**Kick-off memo: three-outlet volumetric oil distributor**

Machine-tool builders who use our central lubrication need a small distributor that gives three slides or bearings one measured shot of oil each per pump cycle. Their fitters lose hours finding starved points, so a missed shot must be visible at the distributor, and one blocked point must not stop the other two.

**Line and oil**
- Mineral oil, 32 to 68 cSt. The pump holds 12 to 20 bar for at least 5 s, then vents the line below 1 bar. A fault can bring 28 bar.
- Each outlet gives 0.25 to 0.35 cm³ per cycle, against up to 4 bar in its tube. The tubes must not drain back between cycles.
- Up to one cycle a minute, two shifts, for ten years.

**What it must fit**
- Main line: 6 mm tube, M10x1 tube nuts. The line may end at this distributor or carry on to the next.
- Outlets: 4 mm tube, M8x1 tube nuts. Both sizes use our stock double-cone ferrules and 60 degree cones to DIN 3854.
- The machine offers a flat vertical face with two M6 tapped holes, 56 mm apart on a level line.
- Space: 95 mm wide, 20 mm deep from the machine face and 100 mm high, including fittings and anything that moves, without tubes.
- Some units ride on moving slides: 350 g at most.
- Coolant mist is normal. Worn seals must be replaceable with the unit still on the machine.

**Business**
We expect to sell 20,000 a year. It is a middle-priced product in a market that compares prices, so piece cost matters more than tooling cost.

We are a maker of small lubrication fittings. The shop works with stock cutters and drills and has no spark erosion for fine passages. Assembly is bench work: no hand fitting, and no pairing of parts.

# The design

## What one cycle asks of each outlet

The line gives pressure, then takes it away. Each outlet must store a dose in one phase and deliver it in the other, independently of its neighbours.

- Life: 60 × 16 h × 250 days × 10 years = 2.4 million cycles.
- Filling must work at 12 bar, and emptying against 4 bar.
- The pressure parts must stand 28 bar.
- M6 socket heads are 10 mm across, so they begin 28 − 5 = 23 mm from the centre line. Three barrels must fit between them.

## Three barrels, each with everything on one axis

Each barrel has its outlet on top, then a valve, the supply crossing, a piston, a spring and a cap. Pump oil pushes the piston down against the spring. When the line vents, the spring sends the dose up and out. Air leaves upward too.

| Choice | Alternative | Why it loses |
|---|---|---|
| Spring delivers on venting | Pump pressure pushes the dose out | Oil on both sides of the piston; an indicator pin would need its own pressure seal |
| Valve above piston | Valve behind piston | 2.5 + 8 + 2.5 + 5 + 2.5 = 20.5 mm deep; the limit is 20 |
| 8 mm bore, 6 mm stroke | 6 mm bore | 10.6 mm stroke, so the spring travels 77% further in a narrower hole |
| | 10 mm bore | At the same pitch and 2.5 mm wall, the outer barrels reach 23.5 mm and foul the M6 heads |
| Passages in an inserted sleeve | Passages drilled in the body | A 1.3 mm hole, 16 mm deep, leaves 0.6 mm each side in a 2.5 mm wall |
| Barrels joined by webs | Solid zinc block | 70 × 16 × 59.5 mm less three 9 mm bores is 55 cm³, about 370 g before the brass goes in |

Barrels 13 mm across at 16 mm pitch end 22.5 mm from the centre. The screw heads clear them by 0.5 mm, which leaves no room for washers.

## Dose, spring and a pin that tells

The 8 mm bore has 50.3 mm² of area, so 6 mm of stroke gives 0.30 cm³. The piston's stem meets the cap's floor and ends the stroke, so higher pump pressure adds no stroke. An error of 0.1 mm changes the dose by 1.7%.

The spring has 0.9 mm wire, 7 mm outside diameter, 15 active coils and a free length of 37.3 mm. Its rate is 2.0 N/mm.

| | At rest | Charged |
|---|---|---|
| Length | 24 mm | 18 mm |
| Force | 26 N | 38 N |
| Oil pressure (force / 50.3 mm²) | 5.2 bar | 7.5 bar |
| Shear, 8FDK/πd³, with D 6.1 and K 1.22 | 680 MPa | 985 MPa |

Solid length is 17 × 0.9 = 15.3 mm, so 2.7 mm remains. The wire is a 2270 MPa grade for dynamic duty.

A 3 mm pin runs through the cap. It sits 0.5 mm inside at rest and stands 5.5 mm out when charged. If an outlet is blocked, its pin stays out while the others return. The pin's 3.2 mm hole also lets the spring room breathe.

## One rubber piece for three valve jobs

Two spring-loaded balls could direct the oil, but they need more pieces and seats in every barrel. An umbrella valve does it alone:

- Under pump pressure it lifts 1 mm, and its 2.4 mm stem shuts the 1.2 mm outlet hole. The lip folds inward and oil passes up.
- On venting, stored oil spreads the lip and pushes the valve down. It shuts the 1.6 mm feed hole and opens the outlet.
- At rest the lip keeps the outlet tube from draining into the supply.

## Fine passages where stock tools reach

The brass sleeve carries a 4 mm cross hole, the feed hole, the 5 mm valve pocket and a 2 mm wide transfer groove. The groove is cut from outside and runs from above the valve's lip down to the piston. A 4 mm crown on the piston keeps its lower end open.

The sleeve and piston share one reamed 8 H7 bore. At 8.019 to 8.034 mm the sleeve is 0.004 to 0.034 mm tight. About 3 mm of press fit separates the supply from the dose, both below the cross hole and round to the groove.

## Pieces and how they are made

| Piece | Per unit | Material | Process and its demands |
|---|---|---|---|
| Body | 1 | Zinc | Die cast with four slides, then machined from four sides; parted through the barrel axes, 1.5° draft, through cores, even walls |
| Outlet adapter | 3 | Brass C360 | Turned, hexagon milled; thread relief doubles as O-ring neck |
| Cap | 3 | Brass C360 | Turned, hexagon milled; shoulder and stop floor in one chucking |
| Valve sleeve | 3 | Brass C360 | Turned, groove milled, cross hole drilled in a jig; fit gauged on every piece |
| Piston | 3 | Brass C360 | Turned in short steps; the 23 mm from crown to stem end held closely, as it sets the dose |
| Umbrella valve | 3 | NBR | Compression moulded; parting kept off the sealing edge |
| Spring | 3 | Spring steel, zinc plated | Cold coiled, ends closed and ground |

At 20,000 a year a die with slides replaces most of the milling and drilling in the body. The turned pieces number 60,000 of each kind.

Bought per unit: three PA-4 nuts with PB-4 ferrules, one PA-6 nut with its PB-6 ferrule, one M10x1 plug, three 5.3 x 1.5 and three 8.5 x 1.5 NBR O-rings. To carry the line on, a second nut and ferrule replace the plug.

## Building it from both ends

1. Put each valve into its sleeve. Press the sleeves in from above; the mandrel keys in the sleeve's notch and lines the cross hole up with the gallery.
2. Push the pistons in from below with their O-rings. Add springs and caps (3 Nm, medium thread locker).
3. Screw in the adapters with their O-rings (5 Nm).
4. Fit the plug. Test every block for leaks at 28 bar, and each outlet for its dose.
5. Fit ferrules and nuts finger-tight.

## Check against the memo

| Target | Verdict |
|---|---|
| 0.25 to 0.35 cm³ | Met by calculation: 0.30. The valve's own 1 mm travel can return 0.02 to the supply, which still leaves 0.28 |
| Fills at 12 bar within 5 s | To be tested. Estimate: 7.5 bar for the spring, 0.8 for the seal, 1 to 2 for the lip; about a second |
| Empties against 4 bar | To be tested. 5.2 less about 0.8 bar of friction leaves 4.4, a thin margin: 0.4 bar is 2 N of the spring's 26, so its force tolerance and its loss of force with age have to be worked out |
| Tubes stay full | To be tested; depends on the lip |
| Missed shot visible, others carry on | Missed in two cases: a dose that leaks back past a worn valve or a loosened sleeve does not show, since the pin still returns. The barrels do work separately, and a blocked outlet or an unfilled barrel shows at its pin. A flow indicator for each outlet has still to be worked out, within 13 mm of height (100 − 87) and 0.4 bar (4.4 − 4). Question for the buyer: is it wanted, at a higher price, or is it enough to change the valves at an interval set by the life test? |
| 28 bar | Pressure stress is low: 2.8 × 5 / 1.5 = 9 MPa in the thinnest barrel wall, behind the thread ends, where zinc yields at about 200. Round the sleeves the press fit governs, as told below. Tightness to be tested |
| 2.4 million cycles | To be tested. The piston O-ring slides 2.4 million × 12 mm = 29 km. The spring swings between 680 and 985 MPa; the fatigue life of its plated wire is not shown yet and must be calculated first |
| Line, outlet and machine connections | Met: M10x1 on both sides, three M8x1, two 6.8 mm holes 56 mm apart, for socket screws without washers |
| 95 x 20 x 100 mm | Met: about 83 x 16 x 87 with fittings and pins out |
| 350 g | Met: about 280 g |
| Coolant mist | To be tested. The spring is plated, but the spring room breathes through the pin hole, which still needs a shield against the mist |
| Seals replaceable in place | Missed within the memo's height: the work takes about 40 mm free below the caps, since the pistons and the relaxed springs are 37 mm long. Caps to outlet nuts take 81 mm of the memo's 100, which leaves 19; question for the buyer: may the mounting drawing reserve the other 21 mm, plus the height of any indicators? If not, pistons and springs that come out through 19 mm have to be worked out. Caps release pistons, adapters release valves. The axes lie 8 mm from the machine face, so sockets must be under 16 mm across |
| Stock tools, no pairing | Met; the sleeve fit is gauged, not matched |
| Piece cost | Not costed; I need prices for the casting, the turned pieces and the bought fittings before release |

The press fit is the main risk. At its tight end, 0.034 mm on 8 mm can strain the zinc past its elastic limit at the bore, and zinc creeps. The adapter's end, 0.2 mm above, keeps the sleeve from walking out, but long-term sealing needs proof. A worn sleeve means a new block, so the memo's demand for seals that can be replaced in place is missed here too. Before release the sleeve must be redesigned to stay within the zinc's elastic limit and to come out on the machine, perhaps as a sliding fit with seals of its own.

The model below has no flow indicators, and I have not reserved the space under the caps anywhere yet. I will not release it until the buyer has decided on both, and any indicators or shorter pistons and springs that this calls for are worked out, along with the new sleeve, the mist shield, the spring's force and fatigue life, and the prices.

design.py (build123d, millimetres) builds the pieces and their assembly, and ends with product, the parts list, where each made piece names the folder of its shop programs. Its other words: bodies: what moves as one, the first standing still; joins: how the copies of a body hold; joints: a tree, each at 0 in the pose drawn; holds_by: the pair that keeps a setting, or hand, or load; stops: copies that meet at the end of a range; springs: their two ends; order: each copy with the way it comes from, and how far; show: about six seconds of the product at work; stands: false if it is held, hung or bolted down; mounted: what a wall, door or bench holds; part_of: the larger machine; yearly: how many are made in a year; spec: the ratings, loads, sizes and flows of such a product; tolerances: datums, sizes and fits that matter, by piece.

FILE: design.py
"""Three-outlet volumetric oil distributor: it stores a dose under pump pressure and delivers it when the line vents."""
from math import pi, radians, tan

from build123d import *


# Body, outside
PITCH = 16
BARRELS = (-PITCH, 0, PITCH)
WIDTH, HEIGHT = 70, 75
BOTTOM, TOP = 5.5, 65
BARREL_D, COLLAR_D = 13, 15
FOOT_D, FOOT_H, FOOT_SLOPE = 15, 1.5, 30
LOW_COLLAR_Z, HIGH_COLLAR_Z = 16.5, 56
FLANGE_W, FLANGE_DEPTH, FLANGE_T, FLANGE_CORNER = 49.5, 16, 3.5, 4
WEB_T, BRIDGE_T = 4, 6  # the back mirrors the front
LOW_BRIDGE_Z, HIGH_BRIDGE_Z = 18, 52
SUPPLY_Z, RIB_H, RIB_DEPTH = 43, 8, 13.1
BOSS_D, BOSS_L, BOSS_NECK_D = 14.5, 10.5, 11.5
MOUNT_SPAN, MOUNT_D, MOUNT_Z = 56, 6.8, 29
EARS = (-MOUNT_SPAN / 2, MOUNT_SPAN / 2)
EAR_R, EAR_FRONT, EAR_ROUND, EAR_BLEND = 7.3, 1, 1.5, 0.7
BACK = FLANGE_DEPTH / 2
DRAFT, BLEND, ROOT_BLEND, STEP_ROUND, EDGE = 1.5, 0.5, 0.4, 0.8, 0.3

# Threads M10x1 and M8x1; tube ports with the threads and 60 degree cone of DIN 3854, at depths for PA nuts and PB ferrules
M10, M8, LEAD = 10, 8, 1
RELIEF, RELIEF_L, START = 1.5, 2, 0.7
INLET_TUBE, OUTLET_TUBE = 6.1, 4.1
TAP_DEPTH, CONE_DEPTH, TUBE_STOP = 7, 8.5, 12.5  # with room for the lead of the tap and for crimping the ferrule
SLOPE = tan(radians(30))

# Body, passages: one reamed bore takes piston and valve sleeve; 3 mm of zinc or of press fit part the supply from the dose
GALLERY_D = 4
SEAL_D, SEAL_LEAD, CORD = 11, 1, 1.5
SEAL_L = SEAL_LEAD + RELIEF_L
ADAPTER_TAP_DEPTH, CAP_TAP_DEPTH = 12.5, 13.5
BORE_D, BORE_MOUTH_Z, CHAMBER_Z, BORE_EDGE = 8, 20.5, 48.5, 0.2

# Umbrella valve
LIFT = 1
VALVE_L, VALVE_FOOT_D, VALVE_FOOT_L, VALVE_STEM_D, VALVE_TAPER = 5.5, 4.4, 1.3, 2.4, 0.1
LIP_D, LIP_Z, LIP_T, RIM_D, RIM_Z = 5.4, 3.4, 0.6, 5.1, 3.7

# Outlet adapter
HEX, HEX_RIM = 10, 0.1
ADAPTER_H, ADAPTER_FLANGE_D, ADAPTER_FLANGE_T = HEIGHT - TOP, 13.8, 2
ADAPTER_SHANK_L, SPIGOT_D, NECK_R, OUTLET_D = 11, 10.8, 0.5, 1.2
SEAT_Z = TOP - ADAPTER_SHANK_L

# Valve sleeve, pressed into the bore (H7/r7) and kept there by the adapter
SLEEVE_D, SLEEVE_HEAD_D, SLEEVE_TIP_D, SLEEVE_LEAD = 8.025, 8.7, 7.7, 0.5
SLEEVE_BAND = [-0.006, 0.009]
ROOF_Z, SLEEVE_TOP = 37.5, SEAT_Z - 0.2
POCKET_D, POCKET_Z, FEED_D = 5, SEAT_Z - LIFT - VALVE_L, 1.6
TRANSFER_W, TRANSFER_R = 2, 3.3

# Piston, pin and spring: 8 bore x 6 stroke gives 0.3 cm3; the spring's 38 to 26 N deliver it at 7.5 to 5.2 bar
STROKE = 6
PISTON_D, PISTON_L, CROWN_D, CROWN_L = 7.94, 5, 4, 1
GROOVE_D, GROOVE_W, GROOVE_AT, PISTON_RING = 5.4, 2, 3, 5.3
PIN_D, PIN_L = 3, 14
WIRE, SPRING_D, COILS, SPRING_FREE, SPRING_L = 0.9, 7, 15, 37.3, 24
STEM_D, STEM_L, STEM_EDGE = 4.9, SPRING_L - STROKE, 0.2
SPRING_Z = ROOF_Z - PISTON_L - SPRING_L

# Cap
CAP_HEX = 11
CAP_H, CAP_FLOOR = BOTTOM, SPRING_Z - BOTTOM
CAP_SHANK_L, CAP_BORE_D, VENT_D = 12, 7.3, 3.2  # shank with the spring's seat; pin guide that lets the air out

# Bought lubrication fittings
OUTLET_HEX, HEAD_L, NUT_L, PLUG_L = 8, 4, 12, 16
NUT_CONE_L, PLUG_NOSE_D, PLUG_CONE_L = 1, 8.6, 1
FERRULE_L, FERRULE_WALL, FERRULE_BAND, FERRULE_LAND, FERRULE_SEAT_L = 5.5, 0.95, 1, 0.25, 0.6

# Depths under a port's face at which the cones meet
FERRULE_DEPTH = CONE_DEPTH + ((M8 - LEAD - OUTLET_TUBE) / 2 - FERRULE_LAND) / SLOPE
NUT_DEPTH = FERRULE_DEPTH - FERRULE_L + NUT_CONE_L - FERRULE_LAND / SLOPE
PLUG_DEPTH = CONE_DEPTH + (M10 - LEAD - PLUG_NOSE_D) / 2 / SLOPE + PLUG_CONE_L

# The side ports, and the angles at which the hexagons come tight
LEFT_PORT = Location((-WIDTH / 2, 0, SUPPLY_Z), (0, -90, 0))
RIGHT_PORT = Location((WIDTH / 2, 0, SUPPLY_Z), (0, 90, 0))
ADAPTER_TURNS, NUT_TURNS, CAP_TURNS = (8, -14, 30), (12, -10, 30), (30, 24, 30)

DOWN = (Align.CENTER, Align.CENTER, Align.MAX)
UP = (Align.CENTER, Align.CENTER, Align.MIN)


def turned(outline, blend=0):
    """A solid about Z from (diameter, z) corners; blend rounds the corners between its ends."""
    ends = outline[0][1], outline[-1][1]
    with BuildPart() as part:
        with BuildSketch(Plane.XZ) as section:
            Polygon((0, ends[0]), *[(d / 2, z) for d, z in outline], (0, ends[1]), align=None)
            if blend:
                fillet(section.vertices().filter_by_position(Axis.Y, min(ends), max(ends), (False, False)), blend)
        revolve(axis=Axis.Z)
    return part.part


def hexagon(flats, z0, z1, chamfered):
    """A hexagon from z0 to z1, with a 30 degree chamfer at each height in chamfered."""
    with BuildPart() as part:
        with BuildSketch(Plane.XY.offset(z0)):
            RegularPolygon(flats / 2, 6, major_radius=False)
        extrude(amount=z1 - z0)
        with BuildSketch(Plane.XZ):
            for z in chamfered:
                with Locations((flats / 2 - HEX_RIM, z)):
                    Polygon((0, 0), (1, -SLOPE), (1, SLOPE), align=None)
        revolve(axis=Axis.Z, mode=Mode.SUBTRACT)
    return part.part


def threaded_shank(thread, z0, z1):
    """Corners of a male thread from its chamfered start to the end of its relief."""
    return [(thread - 2 * START, z0), (thread, z0 + START), (thread, z1 - RELIEF_L), (thread - RELIEF, z1 - RELIEF_L), (thread - RELIEF, z1)]


def mouth(d, z, depth):
    """Corners of the 60 degree lead-in of a hole that opens upward at z."""
    return [(d + 2 * depth * SLOPE, z), (d, z - depth)]


def tube_port(thread, tube):
    """Countersink, thread, cone and tube socket under a face at z = 0."""
    core = thread - LEAD
    return turned([*mouth(thread, 0, EDGE), (thread, -TAP_DEPTH), (core, -TAP_DEPTH), (core, -CONE_DEPTH),
                   (tube, -CONE_DEPTH - (core - tube) / 2 / SLOPE), (tube, -TUBE_STOP)])


def end_flange(z, thickness):
    with BuildPart() as flange:
        with Locations((0, 0, z)):
            Box(FLANGE_W, BACK, thickness, align=(Align.CENTER, Align.MAX, Align.MIN))
        chamfer(flange.edges().filter_by(Axis.Z).group_by(Axis.Y)[0], FLANGE_CORNER)
        draft(flange.faces().filter_by(Axis.X) + flange.faces().filter_by(Axis.Z), Plane.XZ, DRAFT)
        fillet(flange.edges().filter_by_position(Axis.Y, -BACK, -1), EDGE)
        mirror(about=Plane.XZ)
    return flange.part


def mounting_ear():
    """About its hole for an M6 screw, which is cored from the back. The back lies level with the flanges."""
    with BuildPart() as ear:
        with BuildSketch(Plane.XZ.offset(-BACK)):
            Circle(EAR_R)
            Rectangle(2 * EAR_R, SUPPLY_Z - MOUNT_Z, align=(Align.CENTER, Align.MIN))
            Circle(MOUNT_D / 2, mode=Mode.SUBTRACT)
        extrude(amount=BACK - EAR_FRONT)
        draft(ear.faces().filter_by(Axis.Y, reverse=True), Plane.ZX.offset(EAR_FRONT), DRAFT)
        fillet(ear.faces().sort_by(Axis.Y)[0].outer_wire().edges().filter_by(Axis.X, reverse=True), EAR_ROUND)
        fillet(ear.faces().sort_by(Axis.Y)[0].inner_wires().edges(), BLEND)
    return ear.part


def cross_rib():
    """It carries the gallery from barrel to barrel."""
    with BuildPart() as rib:
        with BuildSketch(Plane.XZ):
            with Locations((0, SUPPLY_Z)):
                RectangleRounded(2 * PITCH + 1, RIB_H, STEP_ROUND)
        extrude(amount=BACK)
        draft(rib.faces().filter_by(Axis.Y, reverse=True), Plane.XZ, DRAFT)
        mirror(about=Plane.XZ)
    return rib.part


def body_outside(stock=0):
    """The die casting without its cores, with stock on the four machined faces. It parts at y = 0, and further back at the ears."""
    low_flange, high_flange, boss_root = BOTTOM + FOOT_H, TOP - FLANGE_T, WIDTH / 2 - BOSS_L
    z0, z1, thin, thick = low_flange + 1, TOP - 1, WEB_T / 2, BRIDGE_T / 2
    barrel = turned([(COLLAR_D, z0), (COLLAR_D, LOW_COLLAR_Z - BLEND), (BARREL_D, LOW_COLLAR_Z),
                     (BARREL_D, HIGH_COLLAR_Z - BLEND), (COLLAR_D, HIGH_COLLAR_Z), (COLLAR_D, z1)], STEP_ROUND)
    boss = turned([(BOSS_NECK_D, PITCH), (BOSS_NECK_D, boss_root - BLEND), (BOSS_D, boss_root), (BOSS_D, WIDTH / 2 + 2)], STEP_ROUND)
    flanges = [end_flange(low_flange, FLANGE_T), end_flange(high_flange, FLANGE_T + 2)]
    ear, rib = mounting_ear(), cross_rib()
    with BuildPart() as casting:
        with Locations(*[(x, 0) for x in BARRELS]):
            add(barrel, rotation=(0, 0, 90))

        with BuildSketch(Plane.YZ) as web:  # thicker between the low collars and above the rib
            with BuildLine():
                Polyline((0, z0), (thick, z0), (thick, LOW_BRIDGE_Z), (thin, LOW_BRIDGE_Z + 1), (thin, SUPPLY_Z - 1),
                         (thick, SUPPLY_Z), (thick, HIGH_BRIDGE_Z), (thin, HIGH_BRIDGE_Z + 1), (thin, z1), (0, z1))
                mirror(about=Plane.YZ)
            make_face()
            fillet(web.vertices().filter_by_position(Axis.Y, z0, z1, (False, False)), STEP_ROUND)
        extrude(amount=PITCH, both=True)
        fillet(casting.edges(Select.NEW).filter_by_position(Axis.Z, z0 + 1, z1 - 1), BLEND)

        add(flanges)
        fillet(casting.edges(Select.NEW), ROOT_BLEND)

        with BuildSketch(Plane.XY.offset(low_flange)) as foot:  # sloping plinth, on which the caps seat
            SlotCenterToCenter(2 * PITCH, FOOT_D)
        extrude(amount=-FOOT_H - 1, taper=FOOT_SLOPE)
        extrude(foot.sketch, amount=1)

        with Locations(Location((0, 0, SUPPLY_Z), (0, 90, 180)), Location((0, 0, SUPPLY_Z), (0, -90, 0))):
            add(boss)
        fillet(casting.edges(Select.NEW), STEP_ROUND)

        with Locations(*[(x, 0, MOUNT_Z) for x in EARS]):
            add(ear)
        fillet(casting.edges(Select.NEW), EAR_BLEND)

        add(rib)
        fillet(casting.edges(Select.NEW), ROOT_BLEND)
        with Locations((0, 0, SUPPLY_Z)), GridLocations(0, RIB_DEPTH + 4, 1, 2):  # the rib's flats run out on the barrels
            Box(2 * PITCH + 4, 4, RIB_H + 4, mode=Mode.SUBTRACT)
        fillet(casting.edges(Select.NEW), BLEND)

        with Locations((0, 0, BOTTOM - stock)):
            Box(WIDTH + 2 * stock, WIDTH, TOP - BOTTOM + 2 * stock, align=UP, mode=Mode.INTERSECT)
    return casting.part


def make_body():
    outside, port, core = body_outside(), tube_port(M10, INLET_TUBE), M10 - LEAD
    barrel = turned([*mouth(SEAL_D, TOP, SEAL_LEAD), (SEAL_D, TOP - SEAL_L), (M10, TOP - SEAL_L),
                     (M10, TOP - ADAPTER_TAP_DEPTH), (core, TOP - ADAPTER_TAP_DEPTH), (core, CHAMBER_Z),
                     *mouth(BORE_D, CHAMBER_Z, BORE_EDGE), (BORE_D, BORE_MOUTH_Z + (core - BORE_D) / 2 / SLOPE),
                     (core, BORE_MOUTH_Z), (core, BOTTOM + CAP_TAP_DEPTH), (M10, BOTTOM + CAP_TAP_DEPTH), (M10, BOTTOM)])
    with BuildPart() as body:
        add(outside)
        with Locations(LEFT_PORT, RIGHT_PORT):  # M10x1 for 6 mm tube
            add(port, mode=Mode.SUBTRACT)
        with Locations(LEFT_PORT):
            Hole(GALLERY_D / 2)
        with Locations(*[(x, 0) for x in BARRELS]):
            add(barrel, rotation=(0, 0, 90), mode=Mode.SUBTRACT)
    return body.part


def make_valve_sleeve():
    """At its height in the body. The gallery runs through it and feeds the valve's pocket; the transfer groove
    leads from a notch above the valve down to the piston, which its lower end stops."""
    outside = turned([(SLEEVE_TIP_D, ROOF_Z), (SLEEVE_D, ROOF_Z + SLEEVE_LEAD), (SLEEVE_D, CHAMBER_Z),
                      (SLEEVE_HEAD_D, CHAMBER_Z), (SLEEVE_HEAD_D, SLEEVE_TOP)])
    pocket = turned([*mouth(POCKET_D, SLEEVE_TOP, SLEEVE_LEAD), (POCKET_D, POCKET_Z), (FEED_D, POCKET_Z), (FEED_D, SUPPLY_Z)])
    with BuildPart() as sleeve:
        add(outside, rotation=(0, 0, 90))
        add(pocket, mode=Mode.SUBTRACT)
        with Locations(Location((0, 0, SUPPLY_Z), (0, 90, 0))):
            Hole(GALLERY_D / 2)
        with Locations((0, -TRANSFER_R, ROOF_Z)):
            Box(TRANSFER_W, TRANSFER_W, SLEEVE_TOP - ROOF_Z, align=(Align.CENTER, Align.MAX, Align.MIN), mode=Mode.SUBTRACT)
        with Locations(Location((0, 0, SLEEVE_TOP), (90, 0, 0))):
            Cylinder(TRANSFER_W / 2, TRANSFER_R, align=UP, mode=Mode.SUBTRACT)
    return sleeve.part


def make_outlet_adapter():
    """Origin under the flange. The rounded neck carries the O-ring, below the port's cone; the flat end is the valve's
    outlet seat and the roof of the oil space, so that air leaves first."""
    shank = turned([*threaded_shank(M10, -ADAPTER_SHANK_L, -SEAL_LEAD), (SPIGOT_D, -SEAL_LEAD), (SPIGOT_D, 0), (ADAPTER_FLANGE_D, 0),
                    (ADAPTER_FLANGE_D, ADAPTER_FLANGE_T - EDGE), (ADAPTER_FLANGE_D - 2 * EDGE, ADAPTER_FLANGE_T)])
    head = hexagon(HEX, ADAPTER_FLANGE_T, ADAPTER_H, [ADAPTER_H])
    port = tube_port(M8, OUTLET_TUBE)
    with BuildPart() as adapter:
        add(shank)
        fillet(adapter.edges().filter_by(GeomType.CIRCLE).group_by(SortBy.RADIUS)[0], NECK_R)
        add(head)
        with Locations((0, 0, ADAPTER_H)):  # M8x1 for 4 mm tube
            add(port, mode=Mode.SUBTRACT)
        Hole(OUTLET_D / 2)
    return adapter.part


def tube_nut(thread, flats, tube):
    """Male tube nut of the PA series, origin at its tip."""
    under = NUT_L - HEAD_L
    shank, head = turned(threaded_shank(thread, 0, under)), hexagon(flats, under, NUT_L, [under, NUT_L])
    bore = turned([(tube + 2 * NUT_CONE_L * SLOPE, 0), (tube, NUT_CONE_L), (tube, NUT_L - EDGE), (tube + 2 * EDGE, NUT_L)])
    with BuildPart() as nut:
        add([shank, head])
        add(bore, mode=Mode.SUBTRACT)
    return nut.part


def make_outlet_nut():
    return tube_nut(M8, OUTLET_HEX, OUTLET_TUBE)


def make_inlet_nut():
    return tube_nut(M10, HEX, INLET_TUBE)


def ferrule(tube):
    """Double-cone ring of the PB series, as supplied, before it is crimped on a tube; origin at one end."""
    tip = tube + 2 * FERRULE_LAND
    half = [(tip, 0), (tip + 2 * FERRULE_SEAT_L * SLOPE, FERRULE_SEAT_L), (tube + 2 * FERRULE_WALL, (FERRULE_L - FERRULE_BAND) / 2)]
    outside = turned(half + [(d, FERRULE_L - z) for d, z in reversed(half)])
    with BuildPart() as ring:
        add(outside)
        Hole(tube / 2)
    return ring.part


def make_outlet_ferrule():
    return ferrule(OUTLET_TUBE)


def make_inlet_ferrule():
    return ferrule(INLET_TUBE)


def make_blanking_plug():
    """Origin at the tip of the nose, which seals on the port's cone."""
    under = PLUG_L - HEAD_L
    shank = turned([(PLUG_NOSE_D - 2 * PLUG_CONE_L * SLOPE, 0), (PLUG_NOSE_D, PLUG_CONE_L), *threaded_shank(M10, PLUG_L - NUT_L, under)])
    head = hexagon(HEX, under, PLUG_L, [under, PLUG_L])
    with BuildPart() as plug:
        add([shank, head])
    return plug.part


def make_cap():
    """Origin on the shoulder. Its floor seats the spring and stops the piston's stem."""
    shank = turned([(d, CAP_SHANK_L - z) for d, z in threaded_shank(M10, 0, CAP_SHANK_L)])
    head = hexagon(CAP_HEX, -CAP_H, 0, [-CAP_H])
    with BuildPart() as cap:
        add([shank, head])
        with Locations((0, 0, CAP_SHANK_L)):
            CounterBoreHole(VENT_D / 2, CAP_BORE_D / 2, CAP_SHANK_L - CAP_FLOOR)
        chamfer(cap.faces().sort_by(Axis.Z)[-1].inner_wires().edges(), EDGE)
    return cap.part


def make_piston():
    """Origin on the crown, which keeps the transfer groove open at rest. The stem's length sets the dose;
    the indicator pin under it comes out of the cap while the barrel is charged."""
    end = -PISTON_L - STEM_L
    outside = turned([(CROWN_D, 0), (CROWN_D, -CROWN_L), (PISTON_D, -CROWN_L), (PISTON_D, -PISTON_L),
                      (STEM_D, -PISTON_L), (STEM_D, end + STEM_EDGE), (STEM_D - 2 * STEM_EDGE, end), (PIN_D, end), (PIN_D, end - PIN_L)])
    with BuildPart() as piston:
        add(outside)
        circles = piston.edges().filter_by(GeomType.CIRCLE)
        chamfer(circles.group_by(SortBy.RADIUS)[-1] + circles.group_by(Axis.Z)[0], EDGE)
        with BuildSketch(Plane.XY.offset(-GROOVE_AT)):
            Circle(BORE_D / 2)
            Circle(GROOVE_D / 2, mode=Mode.SUBTRACT)
        extrude(amount=GROOVE_W / 2, both=True, mode=Mode.SUBTRACT)
    return piston.part


def make_umbrella_valve():
    """The foot guides it, with 4.4 mm2 of passage round it, and the stem shuts the outlet. The lip, free down to
    the foot, folds in under pump pressure and lets oil pass upward only; its rim stands back from the sealing edge."""
    # drawn as moulded: the pocket squeezes the lip, which is never drawn folded
    return turned([(VALVE_FOOT_D - VALVE_TAPER, 0), (VALVE_FOOT_D, VALVE_FOOT_L), (LIP_D, LIP_Z), (RIM_D, RIM_Z), (RIM_D - 2 * LIP_T, RIM_Z),
                   (VALVE_FOOT_D - 2 * LIP_T, VALVE_FOOT_L), (VALVE_STEM_D + VALVE_TAPER, VALVE_FOOT_L), (VALVE_STEM_D, VALVE_L)])


def make_spring():
    with BuildPart() as spring:
        Cylinder(SPRING_D / 2, SPRING_L, align=UP)
        Hole(SPRING_D / 2 - WIRE)
    return spring.part


def o_ring(bore):
    with BuildPart() as ring:
        Torus((bore + CORD) / 2, CORD / 2)
    return ring.part


def make_piston_seal():
    return o_ring(PISTON_RING)


def make_adapter_seal():
    return o_ring(M10 - RELIEF)


if __name__ == "__main__":
    adapter, adapter_seal = make_outlet_adapter(), make_adapter_seal()
    sleeve, valve = make_valve_sleeve(), make_umbrella_valve()
    outlet_nut, outlet_ferrule = make_outlet_nut(), make_outlet_ferrule()
    piston, piston_seal, spring, cap = make_piston(), make_piston_seal(), make_spring(), make_cap()
    assembly = Compound(children=[
        Location() * make_body(),  # Body-1
        *[Location((x, 0, TOP), turn) * adapter for x, turn in zip(BARRELS, ADAPTER_TURNS)],  # Outlet adapter
        *[Location((x, 0, TOP - SEAL_LEAD - RELIEF_L / 2)) * adapter_seal for x in BARRELS],  # Adapter seal
        *[Location((x, 0, HEIGHT - FERRULE_DEPTH)) * outlet_ferrule for x in BARRELS],  # Outlet ferrule
        *[Location((x, 0, HEIGHT - NUT_DEPTH), turn) * outlet_nut for x, turn in zip(BARRELS, NUT_TURNS)],  # Outlet nut
        *[Location((x, 0, 0)) * sleeve for x in BARRELS],  # Valve sleeve
        *[Location((x, 0, POCKET_Z)) * valve for x in BARRELS],  # Umbrella valve
        *[Location((x, 0, ROOF_Z)) * piston for x in BARRELS],  # Piston
        *[Location((x, 0, ROOF_Z - GROOVE_AT)) * piston_seal for x in BARRELS],  # Piston seal
        *[Location((x, 0, SPRING_Z)) * spring for x in BARRELS],  # Spring
        *[Location((x, 0, BOTTOM), turn) * cap for x, turn in zip(BARRELS, CAP_TURNS)],  # Cap
        LEFT_PORT * Location((0, 0, -FERRULE_DEPTH)) * make_inlet_ferrule(),  # Inlet ferrule-1
        LEFT_PORT * Location((0, 0, -NUT_DEPTH)) * make_inlet_nut(),  # Inlet nut-1
        RIGHT_PORT * Location((0, 0, -PLUG_DEPTH)) * make_blanking_plug(),  # Blanking plug-1
    ])


def thread(male, d, start, end):
    return {"male": male, "d": d, "pitch": LEAD, "from": start, "to": end}


def three(piece):
    return [f"{piece}-{n}" for n, x in UNITS]


UNITS = list(enumerate(BARRELS, 1))
BRASS = {"material": "brass C360", "finish": "brass"}
LEAST_BAR, RATED_BAR, BACK_BAR = 12, 28, 4
NEWTONS_A_BAR = pi / 4 * BORE_D ** 2 / 10
OIL = {"of": "mineral oil", "bar": RATED_BAR}
ABOVE, BELOW = [0, 0, 1], [0, 0, -1]

product = {
    "name": "Three-outlet volumetric oil distributor",
    "yearly": 20000,
    "pieces": {
        "Body": {"folder": "body", "material": "zinc", "finish": "zinc", "threads": [
            *[thread(False, M10, [x, 0, TOP - SEAL_L], [x, 0, TOP - ADAPTER_TAP_DEPTH]) for x in BARRELS],
            *[thread(False, M10, [x, 0, BOTTOM], [x, 0, BOTTOM + CAP_TAP_DEPTH]) for x in BARRELS],
            *[thread(False, M10, [s * WIDTH / 2, 0, SUPPLY_Z], [s * (WIDTH / 2 - TAP_DEPTH), 0, SUPPLY_Z]) for s in (-1, 1)]]},
        "Outlet adapter": {"folder": "outlet_adapter", **BRASS, "threads": [
            thread(True, M10, [0, 0, -ADAPTER_SHANK_L], [0, 0, -SEAL_L]), thread(False, M8, [0, 0, ADAPTER_H], [0, 0, ADAPTER_H - TAP_DEPTH])]},
        "Outlet nut": {"bought": "tube nut PA-4, M8x1", **BRASS, "threads": [thread(True, M8, [0, 0, 0], [0, 0, NUT_L - HEAD_L - RELIEF_L])]},
        "Inlet nut": {"bought": "tube nut PA-6, M10x1", **BRASS, "threads": [thread(True, M10, [0, 0, 0], [0, 0, NUT_L - HEAD_L - RELIEF_L])]},
        "Blanking plug": {"bought": "lubrication port plug M10x1", **BRASS, "threads": [
            thread(True, M10, [0, 0, PLUG_L - NUT_L], [0, 0, PLUG_L - HEAD_L - RELIEF_L])]},
        "Cap": {"folder": "cap", **BRASS, "threads": [thread(True, M10, [0, 0, CAP_SHANK_L], [0, 0, RELIEF_L])]},
        "Outlet ferrule": {"bought": "double-cone ferrule PB-4", **BRASS},
        "Inlet ferrule": {"bought": "double-cone ferrule PB-6", **BRASS},
        "Valve sleeve": {"folder": "valve_sleeve", **BRASS},
        "Piston": {"folder": "piston", **BRASS},
        "Umbrella valve": {"folder": "umbrella_valve", "material": "rubber NBR", "finish": "black rubber"},
        "Spring": {"folder": "spring", "material": "spring steel", "finish": "zinc steel"},
        "Piston seal": {"bought": f"ORING {PISTON_RING}x{CORD}", "material": "rubber NBR"},
        "Adapter seal": {"bought": f"ORING {M10 - RELIEF}x{CORD}", "material": "rubber NBR"},
    },
    "bodies": {
        "block": ["Body-1"],
        **{f"piston {n}": [f"Piston-{n}", f"Piston seal-{n}"] for n, x in UNITS},
        **{f"valve {n}": [f"Umbrella valve-{n}"] for n, x in UNITS},
    },
    "joins": [[copy, "Body-1", "press"] for copy in three("Valve sleeve")],
    "tolerances": {"Valve sleeve": {"features": [{"at": [0, SLEEVE_D / 2, SUPPLY_Z], "size": SLEEVE_BAND, "ra": 0.8}]}},
    "joints": [joint for n, x in UNITS for joint in (
        {"name": f"charge {n}", "type": "slide", "on": "block", "moves": f"piston {n}", "at": [x, 0, ROOF_Z], "axis": BELOW, "range": [0, STROKE]},
        {"name": f"lift {n}", "type": "slide", "on": "block", "moves": f"valve {n}", "at": [x, 0, POCKET_Z], "axis": ABOVE, "range": [0, LIFT], "holds_by": "load"})],
    "stops": [stop for n, x in UNITS for stop in (
        {"joint": f"charge {n}", "at": 0, "between": [f"Piston-{n}", f"Valve sleeve-{n}"]},
        {"joint": f"charge {n}", "at": STROKE, "between": [f"Piston-{n}", f"Cap-{n}"]},
        {"joint": f"lift {n}", "at": 0, "between": [f"Umbrella valve-{n}", f"Valve sleeve-{n}"]},
        {"joint": f"lift {n}", "at": LIFT, "between": [f"Umbrella valve-{n}", f"Outlet adapter-{n}"]})],
    "springs": [{"copy": f"Spring-{n}", "from": ["block", [x, 0, SPRING_Z]], "to": [f"piston {n}", [x, 0, SPRING_Z + SPRING_L]]} for n, x in UNITS],
    "order": [
        {"put": ["Body-1"]},
        # the valve goes into its sleeve on the bench; the press mandrel keys in the notch, which lines the cross hole up with the gallery
        *[step for n, x in UNITS for step in (
            {"group": f"sleeve {n}", "steps": [
                {"put": [f"Valve sleeve-{n}"]},
                {"put": [f"Umbrella valve-{n}"], "from": ABOVE, "travel": 10}]},
            {"put": [f"@sleeve {n}"], "from": ABOVE, "travel": 30})],
        *[step for n, x in UNITS for step in (
            {"group": f"piston {n}", "steps": [
                {"put": [f"Piston-{n}"]},
                {"put": [f"Piston seal-{n}"], "from": ABOVE, "travel": 10}]},
            {"put": [f"@piston {n}"], "from": BELOW, "travel": 40})],
        {"put": three("Spring"), "from": BELOW, "travel": 35},
        {"put": three("Cap"), "from": BELOW, "travel": 20},  # 3 Nm, with medium thread locker
        *[step for n, x in UNITS for step in (
            {"group": f"adapter {n}", "steps": [
                {"put": [f"Outlet adapter-{n}"]},
                {"put": [f"Adapter seal-{n}"], "from": BELOW, "travel": 15}]},
            {"put": [f"@adapter {n}"], "from": ABOVE, "travel": 20})],  # 5 Nm
        {"put": ["Blanking plug-1"], "from": [1, 0, 0], "travel": 15},  # then each block is tested for leaks at 28 bar, and for its doses
        {"put": ["Inlet ferrule-1"], "from": [-1, 0, 0], "travel": 15},
        {"put": ["Inlet nut-1"], "from": [-1, 0, 0], "travel": 15},
        {"put": three("Outlet ferrule"), "from": ABOVE, "travel": 15},
        {"put": three("Outlet nut"), "from": ABOVE, "travel": 15},
    ],
    "show": [
        {"move": {f"lift {n}": LIFT for n, x in UNITS}, "seconds": 0.5},
        {"move": {f"charge {n}": STROKE for n, x in UNITS}, "seconds": 2},
        {"move": {f"lift {n}": 0 for n, x in UNITS}, "seconds": 0.5},
        {"move": {f"charge {n}": 0 for n, x in UNITS}, "seconds": 3},
    ],
    "stands": False,
    "mounted": ["Body-1"],  # by two M6 screws of the machine
    "part_of": "central lubrication system",
    "spec": {
        "size": [82.5, FLANGE_DEPTH, 81.4],
        "grams": 280,
        "mates": [["Body-1", "M10x1"], ["Body-1", f"holes {MOUNT_SPAN}"], *[[copy, "M8x1"] for copy in three("Outlet adapter")]],
        "loads": [{"in": "Body-1", "bar": RATED_BAR}, *[{"joint": f"charge {n}", "newtons": round(RATED_BAR * NEWTONS_A_BAR)} for n, x in UNITS]],
        # the pump charges each piston, and its spring alone delivers the dose against the outlet's back pressure
        "work": [{"drive": f"charge {n}", "out": f"charge {n}", "travel": STROKE, **stroke} for n, x in UNITS for stroke in (
            {"by": "fluid", "rated": round(LEAST_BAR * NEWTONS_A_BAR)},
            {"by": "spring", "newtons": round(BACK_BAR * NEWTONS_A_BAR)})],
        "flows": [flow for n, x in UNITS for flow in (
            # charging, from the inlet past the folding lip to the piston
            {**OIL, "in": [-WIDTH / 2, 0, SUPPLY_Z], "out": [x, -TRANSFER_R, ROOF_Z - CROWN_L / 2],
             "open": {f"lift {n}": LIFT}, "bore": 1},
            # delivery, at the spring's pressure; the shut seat holds the pump's
            {**OIL, "in": [x, -TRANSFER_R, ROOF_Z - CROWN_L / 2], "out": [x, 0, HEIGHT],
             "open": {f"lift {n}": 0}, "shut": {f"lift {n}": LIFT}, "bore": 1})],
    },
}
